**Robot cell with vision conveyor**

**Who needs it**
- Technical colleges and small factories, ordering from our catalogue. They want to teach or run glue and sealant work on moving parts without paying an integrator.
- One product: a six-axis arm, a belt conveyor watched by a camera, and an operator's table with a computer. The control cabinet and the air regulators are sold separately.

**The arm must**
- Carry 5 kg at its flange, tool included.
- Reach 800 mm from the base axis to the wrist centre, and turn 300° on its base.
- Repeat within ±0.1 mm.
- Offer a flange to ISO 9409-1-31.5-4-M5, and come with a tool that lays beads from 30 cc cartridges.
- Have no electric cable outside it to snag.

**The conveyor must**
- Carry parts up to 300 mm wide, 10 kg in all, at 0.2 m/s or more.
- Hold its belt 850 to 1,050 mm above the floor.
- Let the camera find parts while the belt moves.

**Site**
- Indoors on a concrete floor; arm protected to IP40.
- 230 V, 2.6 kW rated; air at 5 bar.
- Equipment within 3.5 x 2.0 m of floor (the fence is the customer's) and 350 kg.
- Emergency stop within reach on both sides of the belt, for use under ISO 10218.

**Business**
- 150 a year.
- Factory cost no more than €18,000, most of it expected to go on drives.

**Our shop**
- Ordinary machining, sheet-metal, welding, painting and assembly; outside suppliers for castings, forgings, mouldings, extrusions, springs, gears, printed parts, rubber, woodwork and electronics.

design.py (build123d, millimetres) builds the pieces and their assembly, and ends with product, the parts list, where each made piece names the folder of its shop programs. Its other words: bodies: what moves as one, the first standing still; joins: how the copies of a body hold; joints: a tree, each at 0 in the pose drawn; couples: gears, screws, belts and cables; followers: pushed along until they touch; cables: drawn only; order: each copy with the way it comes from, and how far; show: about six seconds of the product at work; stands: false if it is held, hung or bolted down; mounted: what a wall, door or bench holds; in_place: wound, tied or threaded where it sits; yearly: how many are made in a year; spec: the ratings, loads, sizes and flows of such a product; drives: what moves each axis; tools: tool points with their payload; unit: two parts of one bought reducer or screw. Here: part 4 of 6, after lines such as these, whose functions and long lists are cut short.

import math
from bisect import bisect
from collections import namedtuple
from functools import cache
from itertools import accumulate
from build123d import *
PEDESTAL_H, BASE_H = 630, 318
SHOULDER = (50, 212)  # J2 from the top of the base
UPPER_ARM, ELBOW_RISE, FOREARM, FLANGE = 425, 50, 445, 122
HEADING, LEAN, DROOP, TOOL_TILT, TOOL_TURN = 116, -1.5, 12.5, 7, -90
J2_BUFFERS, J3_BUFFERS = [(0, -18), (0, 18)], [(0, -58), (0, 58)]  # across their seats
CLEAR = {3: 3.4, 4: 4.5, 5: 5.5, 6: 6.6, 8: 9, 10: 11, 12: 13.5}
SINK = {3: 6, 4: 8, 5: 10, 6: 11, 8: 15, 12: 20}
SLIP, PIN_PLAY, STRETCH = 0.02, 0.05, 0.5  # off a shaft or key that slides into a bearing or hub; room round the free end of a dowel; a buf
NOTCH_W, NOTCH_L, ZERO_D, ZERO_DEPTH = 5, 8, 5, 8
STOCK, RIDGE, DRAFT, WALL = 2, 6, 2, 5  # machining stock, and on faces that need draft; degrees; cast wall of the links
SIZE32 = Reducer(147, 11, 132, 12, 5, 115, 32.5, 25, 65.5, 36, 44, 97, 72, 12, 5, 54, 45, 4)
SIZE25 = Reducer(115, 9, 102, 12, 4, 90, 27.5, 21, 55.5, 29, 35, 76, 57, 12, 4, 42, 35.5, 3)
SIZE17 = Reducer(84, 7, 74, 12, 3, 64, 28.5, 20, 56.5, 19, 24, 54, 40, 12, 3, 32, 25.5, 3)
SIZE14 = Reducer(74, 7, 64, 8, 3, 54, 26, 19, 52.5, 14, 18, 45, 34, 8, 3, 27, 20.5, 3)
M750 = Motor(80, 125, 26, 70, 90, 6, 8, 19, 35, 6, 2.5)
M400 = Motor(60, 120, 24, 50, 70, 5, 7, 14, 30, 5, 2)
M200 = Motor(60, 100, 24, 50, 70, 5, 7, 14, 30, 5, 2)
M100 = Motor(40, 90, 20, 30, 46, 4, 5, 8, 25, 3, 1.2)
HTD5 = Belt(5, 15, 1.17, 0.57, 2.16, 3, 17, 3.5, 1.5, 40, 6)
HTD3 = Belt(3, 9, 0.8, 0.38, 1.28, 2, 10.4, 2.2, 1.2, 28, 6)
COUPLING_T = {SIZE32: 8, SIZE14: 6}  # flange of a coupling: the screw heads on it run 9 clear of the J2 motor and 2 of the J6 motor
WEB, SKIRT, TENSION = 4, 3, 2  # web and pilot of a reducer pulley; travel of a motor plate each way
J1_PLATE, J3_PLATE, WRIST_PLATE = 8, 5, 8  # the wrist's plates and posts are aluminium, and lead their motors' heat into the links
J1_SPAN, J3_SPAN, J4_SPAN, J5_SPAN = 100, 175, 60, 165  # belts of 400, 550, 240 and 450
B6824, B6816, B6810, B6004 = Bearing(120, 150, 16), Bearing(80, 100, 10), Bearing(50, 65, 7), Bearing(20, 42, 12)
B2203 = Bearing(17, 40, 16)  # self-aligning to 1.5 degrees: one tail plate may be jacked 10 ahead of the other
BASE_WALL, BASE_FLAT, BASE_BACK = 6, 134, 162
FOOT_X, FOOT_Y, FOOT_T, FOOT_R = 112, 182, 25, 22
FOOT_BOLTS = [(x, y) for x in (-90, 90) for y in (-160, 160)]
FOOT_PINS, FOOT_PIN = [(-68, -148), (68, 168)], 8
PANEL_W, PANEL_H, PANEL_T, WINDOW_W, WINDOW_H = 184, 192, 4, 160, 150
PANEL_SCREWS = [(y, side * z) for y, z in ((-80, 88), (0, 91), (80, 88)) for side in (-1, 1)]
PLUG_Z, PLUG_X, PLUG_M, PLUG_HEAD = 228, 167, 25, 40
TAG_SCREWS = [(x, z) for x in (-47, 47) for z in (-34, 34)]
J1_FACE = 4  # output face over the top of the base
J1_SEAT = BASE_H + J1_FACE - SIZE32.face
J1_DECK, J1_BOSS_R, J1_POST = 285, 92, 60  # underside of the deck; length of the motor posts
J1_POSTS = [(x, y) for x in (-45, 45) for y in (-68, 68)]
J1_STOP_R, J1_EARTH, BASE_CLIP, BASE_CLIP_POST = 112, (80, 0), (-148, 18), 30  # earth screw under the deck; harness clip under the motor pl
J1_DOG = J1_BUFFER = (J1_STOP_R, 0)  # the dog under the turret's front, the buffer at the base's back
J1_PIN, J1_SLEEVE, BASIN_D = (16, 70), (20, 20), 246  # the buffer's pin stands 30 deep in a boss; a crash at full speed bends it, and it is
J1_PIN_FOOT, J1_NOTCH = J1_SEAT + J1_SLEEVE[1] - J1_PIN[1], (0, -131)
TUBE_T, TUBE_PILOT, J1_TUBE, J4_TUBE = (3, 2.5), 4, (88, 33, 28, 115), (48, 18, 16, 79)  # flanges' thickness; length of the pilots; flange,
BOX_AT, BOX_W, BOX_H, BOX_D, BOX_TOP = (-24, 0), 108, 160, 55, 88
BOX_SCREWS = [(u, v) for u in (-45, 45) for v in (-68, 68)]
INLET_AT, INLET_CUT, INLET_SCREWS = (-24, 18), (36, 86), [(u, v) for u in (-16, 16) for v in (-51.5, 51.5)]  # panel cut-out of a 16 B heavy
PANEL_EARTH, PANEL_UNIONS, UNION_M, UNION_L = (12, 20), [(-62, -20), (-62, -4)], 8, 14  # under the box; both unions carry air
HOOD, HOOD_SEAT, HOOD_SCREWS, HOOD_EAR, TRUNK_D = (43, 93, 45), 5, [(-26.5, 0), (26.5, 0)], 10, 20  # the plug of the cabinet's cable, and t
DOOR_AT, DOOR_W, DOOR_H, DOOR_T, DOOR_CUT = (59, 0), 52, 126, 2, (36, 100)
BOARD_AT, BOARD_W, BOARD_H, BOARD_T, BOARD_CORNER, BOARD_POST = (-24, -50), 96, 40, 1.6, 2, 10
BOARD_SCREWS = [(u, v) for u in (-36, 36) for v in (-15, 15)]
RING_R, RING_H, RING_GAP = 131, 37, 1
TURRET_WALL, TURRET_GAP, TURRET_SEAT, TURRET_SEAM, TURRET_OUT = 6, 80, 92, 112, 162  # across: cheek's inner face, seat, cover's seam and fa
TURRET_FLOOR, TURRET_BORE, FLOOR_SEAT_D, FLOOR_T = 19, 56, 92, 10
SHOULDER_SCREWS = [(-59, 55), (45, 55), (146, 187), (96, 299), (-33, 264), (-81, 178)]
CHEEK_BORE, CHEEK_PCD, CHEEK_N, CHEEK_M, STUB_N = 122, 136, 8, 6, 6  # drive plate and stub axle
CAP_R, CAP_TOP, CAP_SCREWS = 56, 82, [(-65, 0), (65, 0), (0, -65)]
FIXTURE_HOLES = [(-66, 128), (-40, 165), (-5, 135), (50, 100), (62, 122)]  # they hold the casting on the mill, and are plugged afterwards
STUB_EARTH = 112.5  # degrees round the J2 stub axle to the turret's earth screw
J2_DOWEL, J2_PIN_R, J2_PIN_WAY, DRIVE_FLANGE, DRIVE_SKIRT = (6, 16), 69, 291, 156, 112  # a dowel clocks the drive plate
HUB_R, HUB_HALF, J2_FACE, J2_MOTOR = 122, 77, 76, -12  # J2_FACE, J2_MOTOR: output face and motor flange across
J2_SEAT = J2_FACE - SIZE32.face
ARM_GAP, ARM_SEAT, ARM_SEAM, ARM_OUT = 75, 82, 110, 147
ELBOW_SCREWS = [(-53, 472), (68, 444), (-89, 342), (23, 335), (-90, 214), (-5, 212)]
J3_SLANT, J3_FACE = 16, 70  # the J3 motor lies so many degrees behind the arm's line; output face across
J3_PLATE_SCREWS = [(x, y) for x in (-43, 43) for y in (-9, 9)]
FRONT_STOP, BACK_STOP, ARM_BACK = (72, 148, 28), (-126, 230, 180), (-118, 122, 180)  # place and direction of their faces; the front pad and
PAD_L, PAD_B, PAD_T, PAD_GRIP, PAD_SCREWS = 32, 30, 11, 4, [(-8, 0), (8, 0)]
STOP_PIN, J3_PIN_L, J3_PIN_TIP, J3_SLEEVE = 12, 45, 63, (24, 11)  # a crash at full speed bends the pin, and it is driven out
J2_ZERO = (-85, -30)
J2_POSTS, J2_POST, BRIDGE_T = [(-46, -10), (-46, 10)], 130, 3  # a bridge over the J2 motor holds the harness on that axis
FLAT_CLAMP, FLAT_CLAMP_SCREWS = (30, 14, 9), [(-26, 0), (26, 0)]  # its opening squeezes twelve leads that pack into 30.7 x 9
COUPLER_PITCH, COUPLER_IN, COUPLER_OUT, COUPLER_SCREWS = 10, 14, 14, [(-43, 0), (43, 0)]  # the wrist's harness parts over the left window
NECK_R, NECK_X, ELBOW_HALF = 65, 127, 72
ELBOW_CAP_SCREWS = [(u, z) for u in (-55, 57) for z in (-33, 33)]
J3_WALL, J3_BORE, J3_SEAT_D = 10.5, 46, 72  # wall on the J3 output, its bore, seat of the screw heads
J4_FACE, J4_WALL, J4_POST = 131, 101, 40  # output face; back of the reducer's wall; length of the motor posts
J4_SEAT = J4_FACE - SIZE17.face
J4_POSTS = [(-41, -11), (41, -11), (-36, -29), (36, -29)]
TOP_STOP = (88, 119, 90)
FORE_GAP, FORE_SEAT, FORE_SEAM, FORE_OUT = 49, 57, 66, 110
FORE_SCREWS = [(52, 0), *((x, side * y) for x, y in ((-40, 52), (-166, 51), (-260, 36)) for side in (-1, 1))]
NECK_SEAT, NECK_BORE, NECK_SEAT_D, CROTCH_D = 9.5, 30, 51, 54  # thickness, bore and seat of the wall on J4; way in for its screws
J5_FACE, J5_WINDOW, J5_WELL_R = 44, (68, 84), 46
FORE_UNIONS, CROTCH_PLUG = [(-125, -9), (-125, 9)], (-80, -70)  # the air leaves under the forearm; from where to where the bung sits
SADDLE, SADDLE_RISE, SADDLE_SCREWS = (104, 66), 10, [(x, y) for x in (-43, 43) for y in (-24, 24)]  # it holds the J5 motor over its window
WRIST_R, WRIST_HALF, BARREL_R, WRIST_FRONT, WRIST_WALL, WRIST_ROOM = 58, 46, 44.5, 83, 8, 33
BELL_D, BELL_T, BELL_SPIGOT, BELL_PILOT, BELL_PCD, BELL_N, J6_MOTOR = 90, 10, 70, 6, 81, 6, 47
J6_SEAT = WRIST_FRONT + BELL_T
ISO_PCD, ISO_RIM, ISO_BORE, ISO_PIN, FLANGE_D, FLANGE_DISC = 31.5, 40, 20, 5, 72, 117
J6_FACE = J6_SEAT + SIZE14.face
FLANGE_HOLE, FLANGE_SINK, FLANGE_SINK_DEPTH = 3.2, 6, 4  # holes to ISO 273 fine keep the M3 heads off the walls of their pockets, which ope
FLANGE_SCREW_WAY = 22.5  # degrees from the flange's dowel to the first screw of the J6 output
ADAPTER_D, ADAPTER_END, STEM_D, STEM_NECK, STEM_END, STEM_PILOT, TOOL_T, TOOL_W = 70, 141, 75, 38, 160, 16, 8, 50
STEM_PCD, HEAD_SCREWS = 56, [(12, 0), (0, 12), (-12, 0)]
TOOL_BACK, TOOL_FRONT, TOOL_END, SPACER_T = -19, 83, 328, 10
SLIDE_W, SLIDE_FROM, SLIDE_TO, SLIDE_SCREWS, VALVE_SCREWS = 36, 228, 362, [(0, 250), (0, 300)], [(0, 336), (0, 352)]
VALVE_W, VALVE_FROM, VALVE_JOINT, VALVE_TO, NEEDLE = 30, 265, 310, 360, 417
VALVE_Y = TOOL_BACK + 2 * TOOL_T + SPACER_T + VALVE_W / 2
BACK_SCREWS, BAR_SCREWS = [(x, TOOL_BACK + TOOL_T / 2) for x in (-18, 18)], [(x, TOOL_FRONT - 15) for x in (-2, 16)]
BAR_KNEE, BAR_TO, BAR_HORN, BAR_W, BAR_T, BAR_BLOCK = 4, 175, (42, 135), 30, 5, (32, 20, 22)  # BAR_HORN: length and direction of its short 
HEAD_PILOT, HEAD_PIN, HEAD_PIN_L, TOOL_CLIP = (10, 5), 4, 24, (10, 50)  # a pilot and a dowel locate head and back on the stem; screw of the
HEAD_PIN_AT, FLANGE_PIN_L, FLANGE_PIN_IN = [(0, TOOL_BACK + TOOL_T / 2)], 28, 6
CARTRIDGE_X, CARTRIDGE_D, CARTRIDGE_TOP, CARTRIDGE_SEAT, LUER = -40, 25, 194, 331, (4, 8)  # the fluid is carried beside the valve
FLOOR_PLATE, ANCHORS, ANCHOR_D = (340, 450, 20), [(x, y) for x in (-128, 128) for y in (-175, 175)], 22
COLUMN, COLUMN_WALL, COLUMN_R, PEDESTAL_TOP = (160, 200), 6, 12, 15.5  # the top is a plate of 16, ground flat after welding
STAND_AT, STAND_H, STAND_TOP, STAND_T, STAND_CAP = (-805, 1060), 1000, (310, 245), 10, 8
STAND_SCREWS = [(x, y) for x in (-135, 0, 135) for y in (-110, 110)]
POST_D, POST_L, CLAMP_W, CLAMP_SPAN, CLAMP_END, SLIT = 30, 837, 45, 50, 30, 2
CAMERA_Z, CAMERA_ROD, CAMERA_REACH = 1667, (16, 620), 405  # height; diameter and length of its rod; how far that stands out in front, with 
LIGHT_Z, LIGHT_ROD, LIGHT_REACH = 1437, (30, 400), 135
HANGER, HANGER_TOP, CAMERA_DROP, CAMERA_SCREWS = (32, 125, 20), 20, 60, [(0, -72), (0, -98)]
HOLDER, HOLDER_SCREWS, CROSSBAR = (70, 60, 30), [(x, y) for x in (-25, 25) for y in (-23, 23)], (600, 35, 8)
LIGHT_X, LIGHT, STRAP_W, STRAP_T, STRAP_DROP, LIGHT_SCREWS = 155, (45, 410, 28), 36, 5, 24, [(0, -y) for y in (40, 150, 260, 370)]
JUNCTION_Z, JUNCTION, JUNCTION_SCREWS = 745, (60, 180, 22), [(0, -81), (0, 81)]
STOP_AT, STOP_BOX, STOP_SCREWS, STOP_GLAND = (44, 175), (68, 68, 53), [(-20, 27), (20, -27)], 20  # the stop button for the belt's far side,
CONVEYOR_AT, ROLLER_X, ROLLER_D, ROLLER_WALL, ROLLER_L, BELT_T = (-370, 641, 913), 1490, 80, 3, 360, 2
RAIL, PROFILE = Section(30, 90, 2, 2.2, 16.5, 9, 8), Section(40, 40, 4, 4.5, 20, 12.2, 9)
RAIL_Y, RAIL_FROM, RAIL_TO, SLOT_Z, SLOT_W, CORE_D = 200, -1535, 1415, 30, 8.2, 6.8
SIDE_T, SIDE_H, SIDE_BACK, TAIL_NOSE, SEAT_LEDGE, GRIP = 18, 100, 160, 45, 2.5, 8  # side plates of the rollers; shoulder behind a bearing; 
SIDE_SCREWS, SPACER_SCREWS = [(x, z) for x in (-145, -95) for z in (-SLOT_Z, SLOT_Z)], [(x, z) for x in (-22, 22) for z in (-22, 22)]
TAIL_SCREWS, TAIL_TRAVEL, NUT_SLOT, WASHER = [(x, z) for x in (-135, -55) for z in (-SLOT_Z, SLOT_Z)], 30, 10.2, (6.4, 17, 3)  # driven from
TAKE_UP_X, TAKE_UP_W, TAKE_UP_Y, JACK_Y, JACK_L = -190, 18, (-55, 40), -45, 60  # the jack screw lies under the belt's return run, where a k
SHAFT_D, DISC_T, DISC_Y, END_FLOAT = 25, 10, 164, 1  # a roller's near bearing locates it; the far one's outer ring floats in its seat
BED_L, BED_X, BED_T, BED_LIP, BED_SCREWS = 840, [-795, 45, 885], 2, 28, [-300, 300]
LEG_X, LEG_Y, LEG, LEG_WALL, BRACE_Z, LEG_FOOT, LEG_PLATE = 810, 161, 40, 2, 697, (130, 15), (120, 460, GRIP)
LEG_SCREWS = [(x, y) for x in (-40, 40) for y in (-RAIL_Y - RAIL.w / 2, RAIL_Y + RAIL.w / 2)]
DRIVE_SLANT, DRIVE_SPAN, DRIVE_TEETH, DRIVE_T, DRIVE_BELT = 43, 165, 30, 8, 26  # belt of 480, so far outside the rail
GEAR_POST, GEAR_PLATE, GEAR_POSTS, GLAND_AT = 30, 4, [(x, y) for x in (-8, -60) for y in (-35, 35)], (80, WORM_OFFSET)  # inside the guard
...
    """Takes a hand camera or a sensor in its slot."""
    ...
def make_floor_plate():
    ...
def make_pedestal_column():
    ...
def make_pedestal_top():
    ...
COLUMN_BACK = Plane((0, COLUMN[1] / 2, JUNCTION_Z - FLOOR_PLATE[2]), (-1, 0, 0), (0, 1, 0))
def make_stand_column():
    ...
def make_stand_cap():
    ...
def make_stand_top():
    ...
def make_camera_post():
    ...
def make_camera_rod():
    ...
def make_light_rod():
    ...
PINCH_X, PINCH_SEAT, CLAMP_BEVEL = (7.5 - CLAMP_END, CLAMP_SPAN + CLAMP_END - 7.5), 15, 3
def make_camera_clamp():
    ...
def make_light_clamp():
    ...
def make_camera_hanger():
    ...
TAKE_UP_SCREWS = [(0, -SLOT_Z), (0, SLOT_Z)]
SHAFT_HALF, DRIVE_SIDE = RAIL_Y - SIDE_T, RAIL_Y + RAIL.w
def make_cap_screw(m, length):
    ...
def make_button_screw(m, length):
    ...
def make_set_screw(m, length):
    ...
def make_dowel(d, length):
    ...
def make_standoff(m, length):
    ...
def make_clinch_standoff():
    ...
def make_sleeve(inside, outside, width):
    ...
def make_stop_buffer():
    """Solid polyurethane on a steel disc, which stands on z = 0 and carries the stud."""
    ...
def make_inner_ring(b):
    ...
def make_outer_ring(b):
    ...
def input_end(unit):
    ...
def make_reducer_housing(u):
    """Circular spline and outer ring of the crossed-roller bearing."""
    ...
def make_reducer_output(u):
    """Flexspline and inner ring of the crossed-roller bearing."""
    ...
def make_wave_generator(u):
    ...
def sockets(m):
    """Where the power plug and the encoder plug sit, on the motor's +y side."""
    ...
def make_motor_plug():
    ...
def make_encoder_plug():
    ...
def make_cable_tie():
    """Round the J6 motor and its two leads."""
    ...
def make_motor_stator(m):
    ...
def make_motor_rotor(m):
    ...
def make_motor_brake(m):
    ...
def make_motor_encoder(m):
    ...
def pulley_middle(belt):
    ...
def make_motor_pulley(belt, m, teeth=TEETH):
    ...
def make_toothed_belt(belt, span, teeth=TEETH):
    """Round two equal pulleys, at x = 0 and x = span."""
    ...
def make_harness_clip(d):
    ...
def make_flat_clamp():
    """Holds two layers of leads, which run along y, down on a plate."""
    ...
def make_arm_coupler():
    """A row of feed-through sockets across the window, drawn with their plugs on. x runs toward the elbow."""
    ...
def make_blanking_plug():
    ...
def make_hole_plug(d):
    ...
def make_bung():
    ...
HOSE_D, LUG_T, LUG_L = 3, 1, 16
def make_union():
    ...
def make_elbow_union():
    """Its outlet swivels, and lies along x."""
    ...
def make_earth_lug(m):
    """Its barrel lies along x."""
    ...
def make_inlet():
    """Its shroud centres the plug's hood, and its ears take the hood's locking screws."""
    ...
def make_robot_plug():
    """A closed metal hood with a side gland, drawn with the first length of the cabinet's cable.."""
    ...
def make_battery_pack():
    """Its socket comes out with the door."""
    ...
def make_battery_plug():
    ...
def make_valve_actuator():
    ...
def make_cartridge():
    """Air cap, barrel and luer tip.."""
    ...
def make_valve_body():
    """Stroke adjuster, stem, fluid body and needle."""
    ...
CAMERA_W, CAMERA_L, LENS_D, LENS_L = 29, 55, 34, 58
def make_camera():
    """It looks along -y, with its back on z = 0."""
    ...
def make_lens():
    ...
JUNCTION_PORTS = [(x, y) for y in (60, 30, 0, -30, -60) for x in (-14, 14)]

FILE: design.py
def make_junction_box():
    with BuildPart() as box:
        add(plate(*JUNCTION, 6, [(JUNCTION_SCREWS, CLEAR[4])]))
        bore(RIGHT, JUNCTION_SCREWS, SINK[4], SUNK_GRIP, JUNCTION[2])
        rod(RIGHT, JUNCTION_PORTS, 15, JUNCTION[2], JUNCTION[2] + 10)
        rod(BELOW, [(x, JUNCTION[2] / 2) for x in (-17, 0, 17)], 14, JUNCTION[1] / 2, JUNCTION[1] / 2 + 20)  # plugs for the cabinet's three cables
    return box.part


@cache
def make_stop_station():
    with BuildPart() as box:
        add(plate(*STOP_BOX, 5, [(STOP_SCREWS, CLEAR[4])]))
        bore(RIGHT, STOP_SCREWS, SINK[4], SUNK_GRIP, STOP_BOX[2])
        rod(RIGHT, CENTRE, 29.5, STOP_BOX[2], STOP_BOX[2] + 11)
        rod(BELOW, [(0, STOP_GLAND)], 20, STOP_BOX[1] / 2, STOP_BOX[1] / 2 + STOP_GLAND)
        bore(RIGHT, CENTRE, 22, STOP_BOX[2] - 12, STOP_BOX[2] + 11)
    return box.part


@cache
def make_stop_button():
    lid = STOP_BOX[2]
    with BuildPart() as button:
        spun([(0, lid - 6), (11, lid - 6), (11, lid + 20), (20, lid + 25), (20, lid + 34), (14, lid + 38), (0, lid + 39)])
    return button.part


def make_belt_encoder():
    with BuildPart() as encoder:
        spun([(0, -ENCODER_L), (ENCODER_D / 2, -ENCODER_L, 2), (ENCODER_D / 2, 0), (10, 0), (10, 4), (3.05, 4), (3.05, -25), (0, -25)])
        bore(RIGHT, circle_of(ENCODER_PCD, 3), 3, -6, 0)
    return encoder.part


def make_encoder_shaft():
    with BuildPart() as shaft:
        rod(RIGHT, CENTRE, 6, -24.9, 34)
    return shaft.part


WHEEL_HUB, WHEEL_SCREW = 14, 22  # from the encoder's face


def make_measuring_wheel():
    middle, half, r = WHEEL_ARM_Y - WHEEL_Y, WHEEL_W / 2, WHEEL_D / 2
    with BuildPart() as wheel:
        rings = [corner for z in (WHEEL_SCREW + 5, WHEEL_SCREW + 10) for corner in ((10, z), (8, z), (8, z + 2), (10, z + 2))]
        spun([(3, WHEEL_HUB), (10, WHEEL_HUB, 1), *rings, (10, middle - half - 7, 1), (6, middle - half - 7), (6, middle - half - 3), (12, middle - half - 3), (12, middle - half),
              (r, middle - half, 1), (r, middle + half, 1), (3, middle + half)])
        bore(ABOVE, [(0, -WHEEL_SCREW)], 4, 0, 11)
    return wheel.part


SCREEN = Plane((0, -8, MONITOR_UP), (1, 0, 0), (0, *toward(1, 180 - MONITOR_TILT)))


def make_monitor():
    w, h, thick = MONITOR
    with BuildPart() as monitor:
        with BuildSketch():
            Ellipse(MONITOR_FOOT[0] / 2, MONITOR_FOOT[1] / 2)
        extrude(amount=10)
        with BuildSketch(Plane.YZ):
            Polygon((-2, 10), (34, 10), (84, 200), (50, 200), (8, MONITOR_UP), align=None)
        extrude(amount=62, both=True)
        add(SCREEN.location * Pos(0, 0, -thick) * plate(w, h, thick, 6, at=(0, h / 2)))
        add(SCREEN.location * Pos(0, 0, -4) * plate(w - 2 * BEZEL, h - 2 * BEZEL, 5, 1, at=(0, h / 2)), mode=Mode.SUBTRACT)
    return monitor.part


def screen_layer(thick):
    w, h, _ = MONITOR
    return plate(w - 2 * BEZEL - 3, h - 2 * BEZEL - 3, thick, 1, at=(0, h / 2))


def make_screen_bed():
    return screen_layer(1)


def make_screen():
    return screen_layer(2)


def make_keyboard():
    with BuildPart() as case:
        add(plate(KEYBOARD[0], KEYBOARD[1], KEYBOARD[2] - 6, 14))
        chamfer(edges().group_by(Axis.Z)[-1], 3)
        bore(RIGHT, KEY_LAMPS, KEY_LAMP_D, KEYBOARD[2] - 7, KEYBOARD[2])
    return case.part


KEY_ROWS = [[1.25] * 3 + [6.25] + [1.25] * 4, [2.25] + [1] * 10 + [2.75], [1.75] + [1] * 11 + [2.25], [1.5] + [1] * 12 + [1.5], [1] * 13 + [2], [1] * 15, [1] * 15]


def make_keys():
    """Blocks of key caps, on the sheet that carries them."""
    caps = [(x - w / 2, row, w) for row, widths in enumerate(KEY_ROWS) for x, w in zip(accumulate(widths), widths)]
    caps += [(16 + k, row, 1) for row in (0, 3, 4, 5, 6) for k in range(3)] + [(17, 1, 1)] + [(19.5 + k, row, 1) for row in range(6) for k in range(4)]
    at = lambda x, row: ((x - 11.5) * KEY_PITCH, (row - 3) * (KEY_PITCH + 3.5))
    with BuildPart() as keys:
        with BuildSketch():
            for (x0, row0), (x1, row1) in ((0, -0.5), (15, 6.5)), ((15.5, 2.5), (18.5, 6.5)), ((15.5, -0.5), (18.5, 0.5)), ((16.5, 0), (17.5, 1.5)), ((19, -0.5), (23, 5.5)), ((14, 2.95), (20, 3.05)), ((14, -0.05), (20, 0.05)):
                Polygon(at(x0, row0), at(x1, row0), at(x1, row1), at(x0, row1), align=None)
        extrude(amount=1)
        add([Solid.make_box(w * KEY_PITCH - 2.5, KEY_PITCH + 1, 5, Plane((*at(x - w / 2 + 0.06, row - 0.45), 1))) for x, row, w in caps])
    return keys.part


# ================================================================ where things stand
OVER = LEFT.location  # turned over about x
BEND = DROOP - 90 + TOOL_TILT
AT_BASE = Pos(0, 0, PEDESTAL_H)
AT_TURRET = AT_BASE * Pos(0, 0, BASE_H) * Rot(0, 0, HEADING) * Rot(90, 0, 0)
AT_ARM = AT_TURRET * Pos(*SHOULDER) * Rot(0, 0, LEAN)
AT_ELBOW = AT_ARM * Pos(*J3) * Rot(0, 0, -LEAN - DROOP)
AT_FOREARM = AT_ELBOW * Pos(FOREARM, ELBOW_RISE)
AT_WRIST = AT_FOREARM * Rot(0, 0, BEND)
AT_BELL = AT_WRIST * AHEAD.location
AT_TOOL = AT_BELL * Rot(0, 0, TOOL_TURN)
AT_FLOOR = AT_TURRET * ABOVE.location
AT_SHOULDER = AT_TURRET * Pos(*SHOULDER)
AT_J4 = AT_ELBOW * AHEAD.location * Pos(0, ELBOW_RISE)
AT_PANEL = AT_BASE * BACK.location * Pos(0, 0, BASE_BACK + SEALED)
AT_BOARD = AT_PANEL * Pos(*BOARD_AT, PANEL_T - BOARD_POST) * OVER
AT_SLIDE = AT_TOOL * BELOW.location  # y along the tool, z toward its back


def lift(height):
    return Pos(0, 0, height)


def on(frame, points, height=0):
    return [frame * Pos(x, y, height) for x, y in points]


def both(frame, points, height):
    return [at for side, seen in sides(points) for at in on(frame * side.location, seen, height)]


def under_covers(frame, seam):
    return [frame * lift(seam), frame * lift(-seam - GASKET_T)]


def drive(unit, housing, output, turn, motor, belt=None, span=0, reach=0, plugs=0):
    """The places of one joint's drive: its reducer, the input turned toward the motor, and the motor, whose flange lies reach from the belt's middle."""
    wave = housing * Rot(0, 0, turn)
    end = wave * lift(input_end(unit))
    run = end * OVER * lift(sum(pulley_teeth(belt)) / 2) if belt else end
    run = run * OVER if reach < 0 else run
    flange = run * Pos(span, 0, -abs(reach))
    return Drive(unit, motor, belt, housing, output, wave, end, run, flange, flange * Rot(0, 0, plugs), flange * lift(abs(reach) - pulley_middle(belt)) if belt else end)


Drive = namedtuple("Drive", "unit motor belt housing output wave end run rotor stator pulley")
J3_BACK, J5_BACK = J3_FACE + SIZE25.face, J5_FACE + SIZE17.face
belt_middle = lambda unit, belt: sum(pulley_teeth(belt)) / 2 - input_end(unit)
D1 = drive(SIZE32, AT_BASE * lift(J1_SEAT), AT_FLOOR * lift(J1_FACE - SIZE32.face), 180, M750, HTD5, J1_SPAN, J1_DECK - J1_POST - J1_PLATE - J1_SEAT + belt_middle(SIZE32, HTD5), 90)
D2 = drive(SIZE32, AT_ARM * lift(J2_SEAT), AT_SHOULDER * lift(J2_SEAT), -90, M750, reach=J2_INPUT - J2_MOTOR)
D3 = drive(SIZE25, AT_ARM * Pos(*J3, J3_BACK) * OVER, AT_ELBOW * lift(J3_BACK) * OVER, 180 - J3_WAY, M400, HTD5, J3_SPAN, J3_BACK + belt_middle(SIZE25, HTD5) - ARM_SEAM)
D4 = drive(SIZE17, AT_J4 * lift(J4_SEAT), AT_J4 * lift(J4_SEAT), -90, M200, HTD3, J4_SPAN, J4_WALL - J4_POST - WRIST_PLATE - J4_SEAT + belt_middle(SIZE17, HTD3), 90)
D5 = drive(SIZE17, AT_FOREARM * lift(J5_BACK) * OVER, AT_WRIST * lift(J5_BACK) * OVER, 180, M200, HTD3, J5_SPAN, J5_BACK + belt_middle(SIZE17, HTD3) - FORE_SEAM - SADDLE_RISE)
D6 = drive(SIZE14, AT_BELL * lift(J6_SEAT), AT_TOOL * lift(J6_SEAT) * Rot(0, 0, FLANGE_SCREW_WAY), -90, M100, reach=J6_INPUT - J6_MOTOR, plugs=90)
AT_J2_STUB, AT_J3_STUB, AT_J5_STUB = AT_SHOULDER * OVER * lift(TURRET_SEAT), AT_ARM * Pos(*J3) * OVER * lift(ARM_SEAT), AT_FOREARM * OVER * lift(FORE_SEAT)
AT_BASE_CLIP = D1.rotor * Pos(*BASE_CLIP, -BASE_CLIP_POST) * OVER * Rot(0, 0, 90)
EARTHS = {"Base": (AT_BASE * Pos(*J1_EARTH, J1_DECK) * OVER * Rot(0, 0, 90), 6), "Panel": (AT_PANEL * Pos(*PANEL_EARTH) * OVER * Rot(0, 0, -90), 4),
          "Turret": (AT_J2_STUB * Rot(0, 0, STUB_EARTH) * Pos(J2_STUB.pcd / 2, 0, J2_STUB.thick), 4)}
AT_PANEL_UNIONS, AT_FORE_UNIONS = on(AT_PANEL, PANEL_UNIONS, PANEL_T), on(AT_FOREARM * BELOW.location, FORE_UNIONS, NECK_R)
AT_TURRET_CLIP = AT_TURRET * Pos(*TURRET_CLIP, 10 - TURRET_SEAM) * OVER
AT_ARM_CLIP = AT_ARM * Pos(*ARM_CLIP, -ARM_SEAM) * OVER
AT_FORE_CLIP = AT_FOREARM * Pos(*FORE_CLIP, -FORE_SEAM) * OVER * Rot(0, 0, 90)
AT_J2_BUFFERS = [at for plane in (FRONT_SEAT, BACK_SEAT) for at in on(AT_TURRET * plane.location, J2_BUFFERS)]
AT_J3_BUFFERS = on(AT_ARM * facing(*FORK_SEAT).location, J3_BUFFERS)
AT_BRIDGE = AT_ARM * OVER * lift(J2_POST - J2_MOTOR)
AT_FLAT_CLAMP = AT_BRIDGE * lift(BRIDGE_T)
AT_COUPLER = AT_ARM * Pos(*J3_MOTOR, -ARM_SEAM) * Rot(0, 0, J3_WAY) * OVER
AT_ELBOW_POST = D4.rotor * Pos(*ELBOW_CLIP) * OVER
AT_ELBOW_CLIP = AT_ELBOW_POST * lift(ELBOW_CLIP_POST) * Rot(0, 0, 225)
AT_TOOL_CLIP = AT_TOOL * Pos(*TOOL_CLIP, STEM_END) * OVER * Rot(0, 0, 90)
AT_VALVE, AT_PACK, AT_INLET = AT_TOOL * Pos(0, VALVE_Y), AT_PANEL * Pos(*DOOR_AT, PANEL_T) * OVER, AT_PANEL * Pos(*INLET_AT, PANEL_T)


def flange_screws(d, from_input=False):
    """Through a reducer's flange, from its output's side or its input's."""
    return on(d.housing * OVER if from_input else d.housing, circle_of(d.unit.pcd, d.unit.n), 0 if from_input else d.unit.flange)


def output_screws(d, grip):
    return on(d.output, circle_of(d.unit.out_pcd, d.unit.out_n), d.unit.face + grip)


def input_screws(d):
    return on(d.end * OVER, circle_of(d.unit.in_pcd, 6), WEB if d.belt else COUPLING_T[d.unit])


def motor_screws(frame, motor):
    return on(frame * OVER, circle_of(motor.pcd, 4, 45), motor.ear)


def set_screw(frame, height, shaft, length):
    """Along y, with its tip on a shaft."""
    return frame * lift(height) * ABOVE.location * lift(shaft / 2 + length)


AT_STAND = Pos(*STAND_AT)
AT_CAMERA_ROD = AT_STAND * Pos(CLAMP_SPAN, 0, CAMERA_Z) * BELOW.location  # y up, z toward the belt
AT_LIGHT_ROD = AT_STAND * Pos(CLAMP_SPAN, 0, LIGHT_Z) * BELOW.location
AT_HANGER, AT_HOLDER = AT_CAMERA_ROD * lift(CAMERA_REACH - HANGER[2]), AT_LIGHT_ROD * lift(LIGHT_REACH - HOLDER[2])
AT_CROSSBAR = AT_LIGHT_ROD * lift(LIGHT_REACH)
AT_STRAPS = [AT_STAND * Pos(CLAMP_SPAN + x, -LIGHT_REACH - CROSSBAR[2], LIGHT_Z) for x in (-LIGHT_X, LIGHT_X)]
AT_CLAMPS = [AT_STAND * lift(z) for z in (CAMERA_Z, LIGHT_Z)]
AT_JUNCTION = AT_STAND * lift(FLOOR_PLATE[2]) * COLUMN_BACK.location
AT_STOP = AT_JUNCTION * Pos(*STOP_AT)

AT_CONVEYOR = Pos(*CONVEYOR_AT)
AT_HEAD, AT_TAIL = (AT_CONVEYOR * Pos(x, 0) * BELOW.location for x in (ROLLER_X, -ROLLER_X))  # y up, z toward the near side
INSIDE_RAILS = [ABOVE.location * lift(-RAIL_Y), BELOW.location * lift(-RAIL_Y)]
HEAD_PLATES = [AT_CONVEYOR * Pos(ROLLER_X, 0) * rail for rail in INSIDE_RAILS]
TAIL_PLATES = [AT_CONVEYOR * Pos(-ROLLER_X, 0) * rail * Rot(0, 0, 180) for rail in INSIDE_RAILS]
HEAD_BEARINGS, TAIL_BEARINGS = ([at * lift(SIDE_T - b.b + out) for at, out in zip(plates, (0, END_FLOAT))] for plates, b in ((HEAD_PLATES, B6004), (TAIL_PLATES, B2203)))
TAKE_UPS = [at * Pos(TAKE_UP_X, 0) * Rot(0, 0, turn) for at, turn in zip(TAIL_PLATES, (0, 180))]
JACKS = [at * Pos(-SIDE_BACK - JACK_L, way * JACK_Y, SIDE_T / 2) * BEHIND.location for at, way in zip(TAIL_PLATES, (1, -1))]
SIDE_RAILS = [AT_CONVEYOR * Rot(turn, 0, 0) * Pos(RAIL_FROM, -RAIL_Y - RAIL.w / 2) for turn in (0, 180)]
LEG_PLATES = [AT_CONVEYOR * Pos(x, 0, -RAIL.h / 2) * OVER for x in (-LEG_X, LEG_X)]
LEGS = [Pos(CONVEYOR_AT[0] + x, CONVEYOR_AT[1] + y) for x in (-LEG_X, LEG_X) for y in (-LEG_Y, LEG_Y)]
AT_DRIVE = AT_HEAD * lift(DRIVE_SIDE) * Rot(0, 0, 180 + DRIVE_SLANT)
DRIVE_PULLEY_Z = DRIVE_BELT - pulley_middle(HTD5)
AT_GEAR_PLATE, AT_GEAR_PULLEY = AT_DRIVE * Pos(DRIVE_SPAN, 0, DRIVE_T + GEAR_POST), AT_DRIVE * Pos(DRIVE_SPAN, 0, DRIVE_PULLEY_Z)
AT_GEAR_MOTOR, AT_ROLLER_PULLEY = AT_GEAR_PLATE * lift(GEAR_PLATE) * OVER, AT_HEAD * lift(DRIVE_SIDE + DRIVE_PULLEY_Z)
AT_PIVOT = AT_CONVEYOR * Pos(WHEEL_X - WHEEL_ARM, RAIL_Y + RAIL.w / 2, RAIL.h / 2) * BELOW.location
AT_WHEEL_ARM = AT_PIVOT * Pos(0, PIVOT_H, RAIL_Y + RAIL.w / 2 - WHEEL_ARM_Y)
AT_ENCODER = AT_WHEEL_ARM * Pos(WHEEL_ARM, 0)
AT_PIVOT_END = AT_WHEEL_ARM * lift(-FLANGED_BUSH_T - END_PLAY)
AT_STOP_PLATE = AT_CONVEYOR * Pos(RAIL_TO, RAIL_Y + RAIL.w / 2, RAIL.h / 2)
AT_END_STOP = AT_STOP_PLATE * Pos(*END_STOP, GRIP) * Rot(0, 0, -90)
# on the rails' faces
BED_SEATS = [AT_CONVEYOR * Pos(bed + x, 0, SLOT_Z) * rail for bed in BED_X for x in BED_SCREWS for rail in INSIDE_RAILS]
HEAD_SEATS, TAIL_SEATS = ([at for side in plates for at in on(side, screws)] for plates, screws in ((HEAD_PLATES, SIDE_SCREWS), (TAIL_PLATES, TAIL_SCREWS)))
TAKE_UP_SEATS = [at for take_up in TAKE_UPS for at in on(take_up, TAKE_UP_SCREWS)]
LEG_SEATS, PIVOT_SEATS = [at for leg in LEG_PLATES for at in on(leg, LEG_SCREWS)], on(AT_PIVOT * ABOVE.location, PIVOT_SCREWS)
STOP_SEATS = on(AT_STOP_PLATE, STOP_PLATE_SCREWS)

AT_TABLE = Pos(*TABLE_AT)
TABLE_LEGS = [AT_TABLE * Pos(x * TABLE_X, y * TABLE_Y) * Rot(0, 0, turn) for x, y, turn in ((1, 1, 0), (-1, 1, 90), (-1, -1, 180), (1, -1, 270))]
LONG_RAILS = [AT_TABLE * Pos(0, y, z) for z in (LOW_RAIL, HIGH_RAIL) for y in (-TABLE_Y, TABLE_Y)]
SHORT_RAILS = [AT_TABLE * Pos(x, 0, z) * Rot(0, 0, 90) for z in (LOW_RAIL, HIGH_RAIL) for x in (-TABLE_X, TABLE_X)]
AT_MONITOR, AT_KEYBOARD = (AT_TABLE * Pos(*at, TABLE_H) for at in (MONITOR_AT, KEYBOARD_AT))
AT_TABLE_STOP = AT_TABLE * Pos(*TABLE_STOP, TABLE_H) * Rot(0, 0, 180)
UNDER_TABLE_STOP = on(AT_TABLE_STOP * OVER, flipped(STOP_SCREWS), MAT_T + TOP_T)


def rail_ends(rails, span):
    return [rail * end.location * lift(span - PROFILE.w / 2 + PROFILE.lip) for rail in rails for end in (AHEAD, BEHIND)]


if __name__ == "__main__":
    assembly = Compound(children=[
        Location() * make_floor_plate(),  # Floor plate-1
        lift(FLOOR_PLATE[2]) * make_pedestal_column(),  # Pedestal column-1
        lift(PEDESTAL_H - PEDESTAL_TOP) * make_pedestal_top(),  # Pedestal top-1
        *[at * make_dowel(FOOT_PIN, 30) for at in on(AT_BASE, FOOT_PINS, -PEDESTAL_TOP)],  # Foot dowel
        AT_BASE * make_base(),  # Base-1
        *[at * make_cap_screw(12, 40) for at in on(AT_BASE, FOOT_BOLTS, FOOT_T)],  # Foot bolt
        D1.housing * make_reducer_housing(SIZE32),  # J1 reducer housing-1
        D1.output * make_reducer_output(SIZE32),  # J1 reducer output-1
        D1.wave * make_wave_generator(SIZE32),  # J1 wave generator-1
        *[at * make_cap_screw(5, 20) for at in flange_screws(D1)],  # J1 reducer screw

        *[at * make_standoff(6, J1_POST) for at in on(AT_BASE * OVER, J1_POSTS, -J1_DECK)],  # J1 motor post
        D1.rotor * make_j1_motor_plate(),  # J1 motor plate-1
        *[at * make_cap_screw(6, 16) for at in on(D1.rotor * OVER, J1_SLOTS)],  # J1 plate screw
        D1.stator * make_motor_stator(M750),  # J1 motor stator-1
        D1.rotor * make_motor_rotor(M750),  # J1 motor rotor-1
        D1.stator * make_motor_brake(M750),  # J1 motor brake-1
        D1.stator * make_motor_encoder(M750),  # J1 motor encoder-1
        D1.stator * sockets(M750)[0] * make_motor_plug(),  # J1 motor plug-1
        D1.stator * sockets(M750)[1] * make_encoder_plug(),  # J1 encoder plug-1
        *[at * make_cap_screw(6, 16) for at in motor_screws(D1.rotor, M750)],  # J1 motor screw
        D1.end * OVER * make_j1_pulley(),  # J1 reducer pulley-1
        *[at * make_cap_screw(4, 8) for at in input_screws(D1)],  # J1 pulley screw
        D1.pulley * make_motor_pulley(HTD5, M750),  # J1 motor pulley-1
        set_screw(D1.pulley, HTD5.hub_l / 2, M750.shaft, 10) * make_set_screw(4, 10),  # J1 pulley set screw-1
        D1.run * make_toothed_belt(HTD5, J1_SPAN),  # J1 belt-1
        AT_BASE * Pos(*J1_BUFFER, J1_PIN_FOOT) * make_dowel(*J1_PIN),  # J1 stop pin-1
        AT_BASE * Pos(*J1_BUFFER, J1_SEAT) * make_sleeve(J1_PIN[0] - STRETCH, *J1_SLEEVE),  # J1 stop buffer-1
        D1.rotor * Pos(*BASE_CLIP) * OVER * make_standoff(5, BASE_CLIP_POST),  # Base clip post-1
        AT_BASE_CLIP * make_harness_clip(TURRET_BUNDLE),  # Base harness clip-1
        AT_BASE_CLIP * lift(2) * make_cap_screw(5, 10),  # Base clip screw-1
        EARTHS["Base"][0] * make_earth_lug(6),  # Base earth lug-1
        EARTHS["Base"][0] * lift(LUG_T) * make_cap_screw(6, 10),  # Base earth screw-1
        AT_BASE * FRONT.location * lift(PLUG_X) * make_blanking_plug(),  # Blanking plug-1
        AT_BASE * SIDE.location * lift(BASE_FLAT) * make_name_plate(),  # Name plate-1
        *[at * make_button_screw(3, 6) for at in on(AT_BASE * SIDE.location, TAG_SCREWS, BASE_FLAT + 1)],  # Name plate screw
        AT_PANEL * lift(-SEALED) * make_panel_gasket(),  # Panel gasket-1
        AT_PANEL * make_base_panel(),  # Base panel-1
        *[at * make_cap_screw(4, 10) for at in on(AT_PANEL, PANEL_SCREWS, PANEL_T)],  # Panel screw
        EARTHS["Panel"][0] * make_earth_lug(4),  # Panel earth lug-1
        EARTHS["Panel"][0] * lift(LUG_T) * make_cap_screw(4, 6),  # Panel earth screw-1
        *[at * make_union() for at in AT_PANEL_UNIONS],  # Panel union
        AT_INLET * make_inlet(),  # Robot connector-1
        *[at * make_cap_screw(4, 10) for at in on(AT_PANEL, moved(INLET_SCREWS, INLET_AT), PANEL_T + 5)],  # Connector screw
        AT_INLET * make_robot_plug(),  # Robot plug-1
        *[at * make_cap_screw(4, 12) for at in on(AT_INLET, HOOD_SCREWS, HOOD_EAR + 5)],  # Plug screw
        *[at * make_clinch_standoff() for at in on(AT_PANEL * OVER, flipped(moved(BOARD_SCREWS, BOARD_AT)), -PANEL_T)],  # Board standoff
        AT_BOARD * make_encoder_board(),  # Encoder board-1
        *[at * make_button_screw(3, 6) for at in on(AT_BOARD, BOARD_SCREWS, BOARD_T)],  # Board screw
        AT_PANEL * Pos(*BOX_AT, PANEL_T) * make_connector_box(),  # Connector box-1
        *[at * make_cap_screw(4, 8) for at in on(AT_PANEL, moved(BOX_SCREWS, BOX_AT), PANEL_T + COVER_FLOOR)],  # Box screw
        AT_PANEL * Pos(*DOOR_AT, PANEL_T) * make_battery_door(),  # Battery door-1
        *[at * make_button_screw(3, 6) for at in on(AT_PANEL, PANEL_M3, PANEL_T + DOOR_T)],  # Door screw
        AT_PACK * make_battery_pack(),  # Backup battery-1
        AT_PACK * make_battery_plug(),  # Battery plug-1
        AT_TURRET * make_turret(),  # Turret-1
        AT_TURRET * BELOW.location * Pos(*J1_DOG, -RING_GAP) * make_cap_screw(10, 12),  # J1 stop dog-1
        *[at * make_stop_buffer() for at in AT_J2_BUFFERS],  # J2 stop buffer
        AT_FLOOR * lift(TURRET_FLOOR) * make_j1_cable_tube(),  # J1 cable tube-1
        *[at * make_cap_screw(5, 25) for at in output_screws(D1, TURRET_FLOOR - J1_FACE + TUBE_T[0])],  # J1 output screw
        AT_TURRET * lift(-TURRET_GAP) * make_port_seal(),  # Port seal-1
        *[at * make_hole_plug(5) for at in both(AT_TURRET, FIXTURE_HOLES, TURRET_GAP + TURRET_WALL + 1)],  # Fixture hole plug
        AT_SHOULDER * Pos(*J2_ZERO) * OVER * lift(TURRET_GAP + TURRET_WALL + 1) * make_hole_plug(ZERO_D),  # Zero hole plug-1
        AT_FLOOR * lift(TURRET_FLOOR + STOCK) * make_cable_cap(),  # Cable cap-1
        *[at * make_cap_screw(4, 10) for at in on(AT_FLOOR, CAP_SCREWS, TURRET_FLOOR + STOCK + COVER_FLOOR)],  # Cable cap screw
        AT_SHOULDER * lift(TURRET_SEAT) * make_j2_drive_plate(),  # J2 drive plate-1
        AT_SHOULDER * Pos(*J2_PIN, TURRET_SEAT + CHEEK_FLANGE - J2_DOWEL[1]) * make_dowel(*J2_DOWEL),  # J2 drive plate dowel-1
        *[at * make_cap_screw(6, 20) for at in on(AT_SHOULDER, circle_of(CHEEK_PCD, CHEEK_N), TURRET_SEAT + CHEEK_FLANGE)],  # J2 drive plate screw
        *[at * make_cap_screw(5, 16) for at in output_screws(D2, DRIVE_WEB)],  # J2 output screw
        AT_J2_STUB * make_j2_stub_axle(),  # J2 stub axle-1
        *[at * make_cap_screw(6, 20) for at in on(AT_J2_STUB, circle_of(J2_STUB.pcd, J2_STUB.n), J2_STUB.thick)],  # J2 stub screw
        EARTHS["Turret"][0] * make_earth_lug(4),  # Turret earth lug-1
        EARTHS["Turret"][0] * lift(LUG_T) * make_cap_screw(4, 8),  # Turret earth screw-1
        AT_TURRET_CLIP * make_harness_clip(TURRET_BUNDLE),  # Turret harness clip-1
        AT_TURRET_CLIP * lift(2) * make_cap_screw(5, 10),  # Turret clip screw-1
        *[at * make_shoulder_gasket() for at in under_covers(AT_TURRET, TURRET_SEAM)],  # Shoulder gasket
        AT_TURRET * lift(TURRET_SEAM + SEALED) * make_right_shoulder_cover(),  # Right shoulder cover-1
        AT_TURRET * OVER * lift(TURRET_SEAM + SEALED) * make_left_shoulder_cover(),  # Left shoulder cover-1
        *[at * make_cap_screw(4, 10) for at in both(AT_TURRET, SHOULDER_SCREWS, TURRET_SEAM + SEALED + COVER_FLOOR)],  # Shoulder cover screw
        AT_ARM * make_upper_arm(),  # Upper arm-1
        D2.housing * make_reducer_housing(SIZE32),  # J2 reducer housing-1
        D2.output * make_reducer_output(SIZE32),  # J2 reducer output-1
        D2.wave * make_wave_generator(SIZE32),  # J2 wave generator-1
        *[at * make_cap_screw(5, 20) for at in flange_screws(D2)],  # J2 reducer screw
        D2.end * make_j2_coupling(),  # J2 coupling-1
        *[at * make_cap_screw(4, 12) for at in input_screws(D2)],  # J2 coupling screw
        set_screw(D2.end, -COUPLING_T[SIZE32] / 2, M750.shaft, 10) * make_set_screw(4, 10),  # J2 coupling set screw-1
        D2.stator * make_motor_stator(M750),  # J2 motor stator-1
        D2.rotor * make_motor_rotor(M750),  # J2 motor rotor-1
        D2.stator * make_motor_brake(M750),  # J2 motor brake-1
        D2.stator * make_motor_encoder(M750),  # J2 motor encoder-1
        D2.stator * sockets(M750)[0] * make_motor_plug(),  # J2 motor plug-1
        D2.stator * sockets(M750)[1] * make_encoder_plug(),  # J2 encoder plug-1
        *[at * make_cap_screw(6, 16) for at in motor_screws(D2.rotor, M750)],  # J2 motor screw
        *[at * make_standoff(5, J2_POST) for at in on(AT_BRIDGE, J2_POSTS, -J2_POST)],  # Bridge post
        AT_BRIDGE * make_harness_bridge(),  # Harness bridge-1
        *[at * make_button_screw(5, 10) for at in on(AT_FLAT_CLAMP, J2_POSTS)],  # Bridge screw
        AT_FLAT_CLAMP * make_flat_clamp(),  # Shoulder harness clamp-1
        *[at * make_cap_screw(4, 6) for at in on(AT_FLAT_CLAMP, FLAT_CLAMP_SCREWS, 2)],  # Shoulder clamp screw
        AT_ARM * AHEAD.location * Pos(*KEY_WAY, HUB_R) * make_hole_plug(8),  # Hub plug-1
        AT_ARM * lift(-HUB_HALF) * make_outer_ring(B6824),  # J2 bearing outer ring-1
        AT_ARM * lift(-HUB_HALF) * make_inner_ring(B6824),  # J2 bearing inner ring-1
        AT_ARM * facing(*FRONT_STOP).location * make_stop_pad(),  # Stop pad-1
        *[at * make_cap_screw(4, 12) for at in on(AT_ARM * facing(*FRONT_STOP).location, PAD_SCREWS, PAD_GRIP)],  # Stop pad screw
        AT_ARM * Pos(*J3_PIN, J3_PIN_TIP) * make_dowel(STOP_PIN, J3_PIN_L),  # J3 stop pin-1
        AT_ARM * Pos(*J3_PIN, J3_PIN_TIP) * make_sleeve(STOP_PIN - STRETCH, *J3_SLEEVE),  # J3 stop buffer-1
        *[at * make_stop_buffer() for at in AT_J3_BUFFERS],  # J3 lower buffer
        AT_ARM * Pos(*J3_ZERO, ARM_SEAM) * make_hole_plug(ZERO_D),  # Zero hole plug-2
        D3.housing * make_reducer_housing(SIZE25),  # J3 reducer housing-1
        D3.output * make_reducer_output(SIZE25),  # J3 reducer output-1
        D3.wave * make_wave_generator(SIZE25),  # J3 wave generator-1
        *[at * make_cap_screw(4, 16) for at in flange_screws(D3, True)],  # J3 reducer screw
        D3.rotor * make_j3_motor_plate(),  # J3 motor plate-1
        *[at * make_cap_screw(4, 12) for at in on(D3.rotor, J3_PLATE_SCREWS, J3_PLATE)],  # J3 plate screw
        D3.stator * make_motor_stator(M400),  # J3 motor stator-1
        D3.rotor * make_motor_rotor(M400),  # J3 motor rotor-1
        D3.stator * make_motor_brake(M400),  # J3 motor brake-1
        D3.stator * make_motor_encoder(M400),  # J3 motor encoder-1
        D3.stator * sockets(M400)[0] * make_motor_plug(),  # J3 motor plug-1
        D3.stator * sockets(M400)[1] * make_encoder_plug(),  # J3 encoder plug-1
        *[at * make_cap_screw(5, 12) for at in motor_screws(D3.rotor, M400)],  # J3 motor screw
        D3.end * OVER * make_j3_pulley(),  # J3 reducer pulley-1
        *[at * make_cap_screw(3, 8) for at in input_screws(D3)],  # J3 pulley screw
        D3.pulley * make_motor_pulley(HTD5, M400),  # J3 motor pulley-1
        set_screw(D3.pulley, HTD5.hub_l / 2, M400.shaft, 10) * make_set_screw(4, 10),  # J3 pulley set screw-1
        D3.run * make_toothed_belt(HTD5, J3_SPAN),  # J3 belt-1
        AT_J3_STUB * make_j3_stub_axle(),  # J3 stub axle-1
        *[at * make_cap_screw(4, 12) for at in on(AT_J3_STUB, circle_of(J3_STUB.pcd, J3_STUB.n), J3_STUB.thick)],  # J3 stub screw
        AT_COUPLER * make_arm_coupler(),  # Arm coupler-1
        *[at * make_cap_screw(4, 8) for at in on(AT_COUPLER, COUPLER_SCREWS, 2)],  # Coupler screw
        AT_ARM_CLIP * make_harness_clip(ARM_BUNDLE),  # Arm harness clip-1
        AT_ARM_CLIP * lift(2) * make_cap_screw(5, 10),  # Arm clip screw-1
        *[at * make_elbow_gasket() for at in under_covers(AT_ARM, ARM_SEAM)],  # Elbow gasket
        AT_ARM * lift(ARM_SEAM + SEALED) * make_right_elbow_cover(),  # Right elbow cover-1
        AT_ARM * OVER * lift(ARM_SEAM + SEALED) * make_left_elbow_cover(),  # Left elbow cover-1
        *[at * make_cap_screw(4, 10) for at in both(AT_ARM, ELBOW_SCREWS, ARM_SEAM + SEALED + COVER_FLOOR)],  # Elbow cover screw
        AT_ELBOW * make_elbow_housing(),  # Elbow housing-1
        *[at * make_cap_screw(4, 16) for at in output_screws(D3, J3_WALL)],  # J3 output screw
        AT_ELBOW * lift(-ELBOW_HALF) * make_outer_ring(B6816),  # J3 bearing outer ring-1
        AT_ELBOW * lift(-ELBOW_HALF) * make_inner_ring(B6816),  # J3 bearing inner ring-1
        AT_ELBOW * facing(*TOP_STOP).location * make_elbow_pad(),  # Elbow pad-1
        *[at * make_cap_screw(4, 12) for at in on(AT_ELBOW * facing(*TOP_STOP).location, PAD_SCREWS, PAD_GRIP)],  # Elbow pad screw
        D4.housing * make_reducer_housing(SIZE17),  # J4 reducer housing-1
        D4.output * make_reducer_output(SIZE17),  # J4 reducer output-1
        D4.wave * make_wave_generator(SIZE17),  # J4 wave generator-1
        *[at * make_cap_screw(3, 16) for at in flange_screws(D4)],  # J4 reducer screw
        *[at * make_standoff(6, J4_POST) for at in on(AT_J4 * OVER, flipped(J4_POSTS), -J4_WALL)],  # J4 motor post
        D4.rotor * make_j4_motor_plate(),  # J4 motor plate-1
        *[at * make_cap_screw(6, 16) for at in on(D4.rotor * OVER, flipped(J4_SLOTS))],  # J4 plate screw
        AT_ELBOW_POST * make_standoff(5, ELBOW_CLIP_POST),  # Elbow clip post-1
        AT_ELBOW_CLIP * make_harness_clip(ARM_BUNDLE),  # Elbow harness clip-1
        AT_ELBOW_CLIP * lift(2) * make_cap_screw(5, 10),  # Elbow clip screw-1
        D4.stator * make_motor_stator(M200),  # J4 motor stator-1
        D4.rotor * make_motor_rotor(M200),  # J4 motor rotor-1
        D4.stator * make_motor_brake(M200),  # J4 motor brake-1
        D4.stator * make_motor_encoder(M200),  # J4 motor encoder-1
        D4.stator * sockets(M200)[0] * make_motor_plug(),  # J4 motor plug-1
        D4.stator * sockets(M200)[1] * make_encoder_plug(),  # J4 encoder plug-1
        *[at * make_cap_screw(5, 16) for at in motor_screws(D4.rotor, M200)],  # J4 motor screw
        D4.end * OVER * make_wrist_pulley(),  # J4 reducer pulley-1
        *[at * make_cap_screw(3, 8) for at in input_screws(D4)],  # J4 pulley screw
        D4.pulley * make_motor_pulley(HTD3, M200),  # J4 motor pulley-1
        set_screw(D4.pulley, HTD3.hub_l / 2, M200.shaft, 6) * make_set_screw(4, 6),  # J4 pulley set screw-1
        D4.run * make_toothed_belt(HTD3, J4_SPAN),  # J4 belt-1
        AT_ELBOW * CAP_PLANE.location * make_elbow_cap(),  # Elbow cap-1
        *[at * make_cap_screw(4, 10) for at in on(AT_ELBOW * CAP_PLANE.location, ELBOW_CAP_SCREWS, COVER_FLOOR)],  # Elbow cap screw
        AT_FOREARM * make_forearm(),  # Forearm-1
        AT_J4 * lift(J4_FACE + NECK_SEAT) * make_j4_cable_tube(),  # J4 cable tube-1
        *[at * make_cap_screw(3, 16) for at in output_screws(D4, NECK_SEAT + TUBE_T[1])],  # J4 output screw
        AT_FOREARM * AHEAD.location * make_bung(),  # Forearm bung-1
        *[at * make_elbow_union() for at in AT_FORE_UNIONS],  # Forearm union
        D5.housing * make_reducer_housing(SIZE17),  # J5 reducer housing-1
        D5.output * make_reducer_output(SIZE17),  # J5 reducer output-1
        D5.wave * make_wave_generator(SIZE17),  # J5 wave generator-1
        *[at * make_cap_screw(3, 16) for at in flange_screws(D5, True)],  # J5 reducer screw
        D5.rotor * make_j5_motor_plate(),  # J5 motor plate-1
        *[at * make_cap_screw(4, 25) for at in on(D5.rotor, SADDLE_SCREWS, WRIST_PLATE)],  # J5 plate screw
        D5.stator * make_motor_stator(M200),  # J5 motor stator-1
        D5.rotor * make_motor_rotor(M200),  # J5 motor rotor-1
        D5.stator * make_motor_brake(M200),  # J5 motor brake-1
        D5.stator * make_motor_encoder(M200),  # J5 motor encoder-1
        D5.stator * sockets(M200)[0] * make_motor_plug(),  # J5 motor plug-1
        D5.stator * sockets(M200)[1] * make_encoder_plug(),  # J5 encoder plug-1
        *[at * make_cap_screw(5, 16) for at in motor_screws(D5.rotor, M200)],  # J5 motor screw
        D5.end * OVER * make_wrist_pulley(),  # J5 reducer pulley-1
        *[at * make_cap_screw(3, 8) for at in input_screws(D5)],  # J5 pulley screw
        D5.pulley * make_motor_pulley(HTD3, M200),  # J5 motor pulley-1
        set_screw(D5.pulley, HTD3.hub_l / 2, M200.shaft, 6) * make_set_screw(4, 6),  # J5 pulley set screw-1
        D5.run * make_toothed_belt(HTD3, J5_SPAN),  # J5 belt-1
        AT_J5_STUB * make_j5_stub_axle(),  # J5 stub axle-1
        *[at * make_cap_screw(3, 12) for at in on(AT_J5_STUB, circle_of(J5_STUB.pcd, J5_STUB.n), J5_STUB.thick)],  # J5 stub screw
        AT_FORE_CLIP * make_harness_clip(FORE_BUNDLE),  # Forearm harness clip-1
        AT_FORE_CLIP * lift(2) * make_cap_screw(5, 10),  # Forearm clip screw-1
        *[at * make_forearm_gasket() for at in under_covers(AT_FOREARM, FORE_SEAM)],  # Forearm gasket
        *[at * make_forearm_cover() for at in both(AT_FOREARM, CENTRE, FORE_SEAM + SEALED)],  # Forearm cover
        *[at * make_cap_screw(4, 10) for at in both(AT_FOREARM, FORE_SCREWS, FORE_SEAM + SEALED + COVER_FLOOR)],  # Forearm cover screw
        AT_WRIST * make_wrist_body(),  # Wrist body-1
        *[at * make_cap_screw(3, 12) for at in output_screws(D5, WRIST_WALL)],  # J5 output screw
        AT_WRIST * lift(-WRIST_HALF) * make_outer_ring(B6810),  # J5 bearing outer ring-1
        AT_WRIST * lift(-WRIST_HALF) * make_inner_ring(B6810),  # J5 bearing inner ring-1
        AT_BELL * make_motor_bell(),  # Motor bell-1
        *[at * make_cap_screw(3, 16) for at in on(AT_BELL, circle_of(BELL_PCD, BELL_N), J6_SEAT)],  # Bell screw
        D6.housing * make_reducer_housing(SIZE14),  # J6 reducer housing-1
        D6.output * make_reducer_output(SIZE14),  # J6 reducer output-1
        D6.wave * make_wave_generator(SIZE14),  # J6 wave generator-1
        *[at * make_cap_screw(3, 16) for at in flange_screws(D6)],  # J6 reducer screw
        D6.end * make_j6_coupling(),  # J6 coupling-1
        *[at * make_cap_screw(3, 10) for at in input_screws(D6)],  # J6 coupling screw
        set_screw(D6.end, -COUPLING_T[SIZE14] / 2, M100.shaft, 8) * make_set_screw(3, 8),  # J6 coupling set screw-1
        D6.stator * make_motor_stator(M100),  # J6 motor stator-1
        D6.rotor * make_motor_rotor(M100),  # J6 motor rotor-1
        D6.stator * make_motor_brake(M100),  # J6 motor brake-1
        D6.stator * make_motor_encoder(M100),  # J6 motor encoder-1
        D6.stator * sockets(M100)[0] * make_motor_plug(),  # J6 motor plug-1
        D6.stator * sockets(M100)[1] * make_encoder_plug(),  # J6 encoder plug-1
        *[at * make_cap_screw(4, 10) for at in motor_screws(D6.rotor, M100)],  # J6 motor screw
        D6.stator * lift(TIE_Z) * make_cable_tie(),  # J6 cable tie-1
        AT_TOOL * make_tool_flange(),  # Tool flange-1
        *[at * make_cap_screw(3, 10) for at in output_screws(D6, FLANGE - FLANGE_SINK_DEPTH - J6_FACE)],  # J6 output screw
        AT_TOOL * Pos(ISO_PCD / 2, 0, FLANGE - FLANGE_PIN_IN) * make_dowel(ISO_PIN, FLANGE_PIN_L),  # Flange dowel-1
        AT_TOOL * make_tool_adapter(),  # Tool adapter-1
        *[at * make_cap_screw(5, 16) for at in on(AT_TOOL, circle_of(ISO_PCD, 4, 45), FLANGE + ADAPTER_GRIP)],  # Adapter screw
        AT_TOOL * make_tool_stem(),  # Tool stem-1
        *[at * make_cap_screw(5, 16) for at in on(AT_TOOL, circle_of(STEM_PCD, 4), ADAPTER_END + TOOL_T)],  # Stem screw
        AT_TOOL * lift(STEM_END) * make_tool_head(),  # Tool head-1
        AT_TOOL * Pos(*HEAD_PIN_AT[0], STEM_END - TOOL_T) * make_dowel(HEAD_PIN, HEAD_PIN_L),  # Tool head dowel-1
        *[at * make_cap_screw(5, 16) for at in on(AT_TOOL, HEAD_SCREWS, STEM_END + TOOL_T)],  # Tool head screw
        AT_SLIDE * lift(-TOOL_BACK - TOOL_T) * make_tool_back(),  # Tool back-1
        *[at * make_cap_screw(4, 16) for at in on(AT_TOOL * OVER, flipped(BACK_SCREWS), -STEM_END)],  # Tool back screw
        AT_SLIDE * lift(-TOOL_BACK - TOOL_T - SPACER_T) * make_valve_spacer(),  # Valve spacer-1
        AT_SLIDE * lift(VALVE_W / 2 - VALVE_Y) * make_valve_slide(),  # Valve slide-1
        *[at * make_cap_screw(5, 25) for at in on(AT_SLIDE, SLIDE_SCREWS, -TOOL_BACK)],  # Slide screw
        AT_VALVE * make_valve_actuator(),  # Valve actuator-1
        AT_VALVE * make_valve_body(),  # Valve body-1
        *[at * make_cap_screw(4, 16) for at in on(AT_SLIDE, VALVE_SCREWS, VALVE_W / 2 - VALVE_Y + TOOL_T)],  # Valve screw

        AT_VALVE * Pos(CARTRIDGE_X, 0) * make_cartridge(),  # Fluid cartridge-1
        AT_TOOL_CLIP * make_harness_clip(TOOL_BUNDLE),  # Tool hose clip-1
        AT_TOOL_CLIP * lift(2) * make_cap_screw(5, 10),  # Tool clip screw-1
        AT_TOOL * lift(STEM_END + TOOL_T) * make_bar_block(),  # Bar block-1
        AT_TOOL * lift(STEM_END + TOOL_T + BAR_BLOCK[2]) * make_accessory_bar(),  # Accessory bar-1
        *[at * make_cap_screw(5, 35) for at in on(AT_TOOL, BAR_SCREWS, STEM_END + TOOL_T + BAR_BLOCK[2] + BAR_T)],  # Bar screw
        AT_STAND * Rot(0, 0, 90) * make_floor_plate(),  # Floor plate-2
        AT_STAND * lift(FLOOR_PLATE[2]) * make_stand_column(),  # Stand column-1
        AT_STAND * lift(STAND_H - STAND_T - STAND_CAP) * make_stand_cap(),  # Stand cap-1
        AT_STAND * lift(STAND_H - STAND_T) * make_stand_top(),  # Stand top-1
        *[at * make_button_screw(8, 16) for at in on(AT_STAND, STAND_SCREWS, STAND_H)],  # Stand top screw
        AT_STAND * lift(STAND_H) * make_camera_post(),  # Camera post-1
        AT_STAND * lift(STAND_H - STAND_T) * OVER * make_cap_screw(12, 35),  # Post screw-1
        AT_CLAMPS[0] * make_camera_clamp(),  # Camera clamp-1
        AT_CLAMPS[1] * make_light_clamp(),  # Light clamp-1
        *[at * make_cap_screw(6, 30) for at in [at * side.location * Pos(x, 0, PINCH_SEAT) for at in AT_CLAMPS for side, x in zip((BELOW, RIGHT), PINCH_X)]],  # Pinch screw
        AT_CAMERA_ROD * lift(CAMERA_REACH) * OVER * Rot(0, 0, 180) * make_camera_rod(),  # Camera rod-1
        AT_CAMERA_ROD * lift(CAMERA_REACH + 10 - CAMERA_ROD[1]) * ABOVE.location * lift(CAMERA_ROD[0] / 2) * make_cap_screw(6, 16),  # Rod end screw-1
        AT_HANGER * make_camera_hanger(),  # Camera hanger-1
        set_screw(AT_HANGER, HANGER[2] / 2, CAMERA_ROD[0], 12) * make_set_screw(6, 12),  # Hanger set screw-1
        AT_HANGER * lift(HANGER[2]) * make_camera(),  # Camera-1
        AT_HANGER * Pos(0, -CAMERA_DROP - CAMERA_L, HANGER[2] + CAMERA_W / 2) * BELOW.location * make_lens(),  # Camera lens-1
        *[at * make_cap_screw(3, 25) for at in on(AT_HANGER * OVER, flipped(CAMERA_SCREWS))],  # Camera screw
        AT_LIGHT_ROD * lift(LIGHT_REACH) * OVER * make_light_rod(),  # Light rod-1
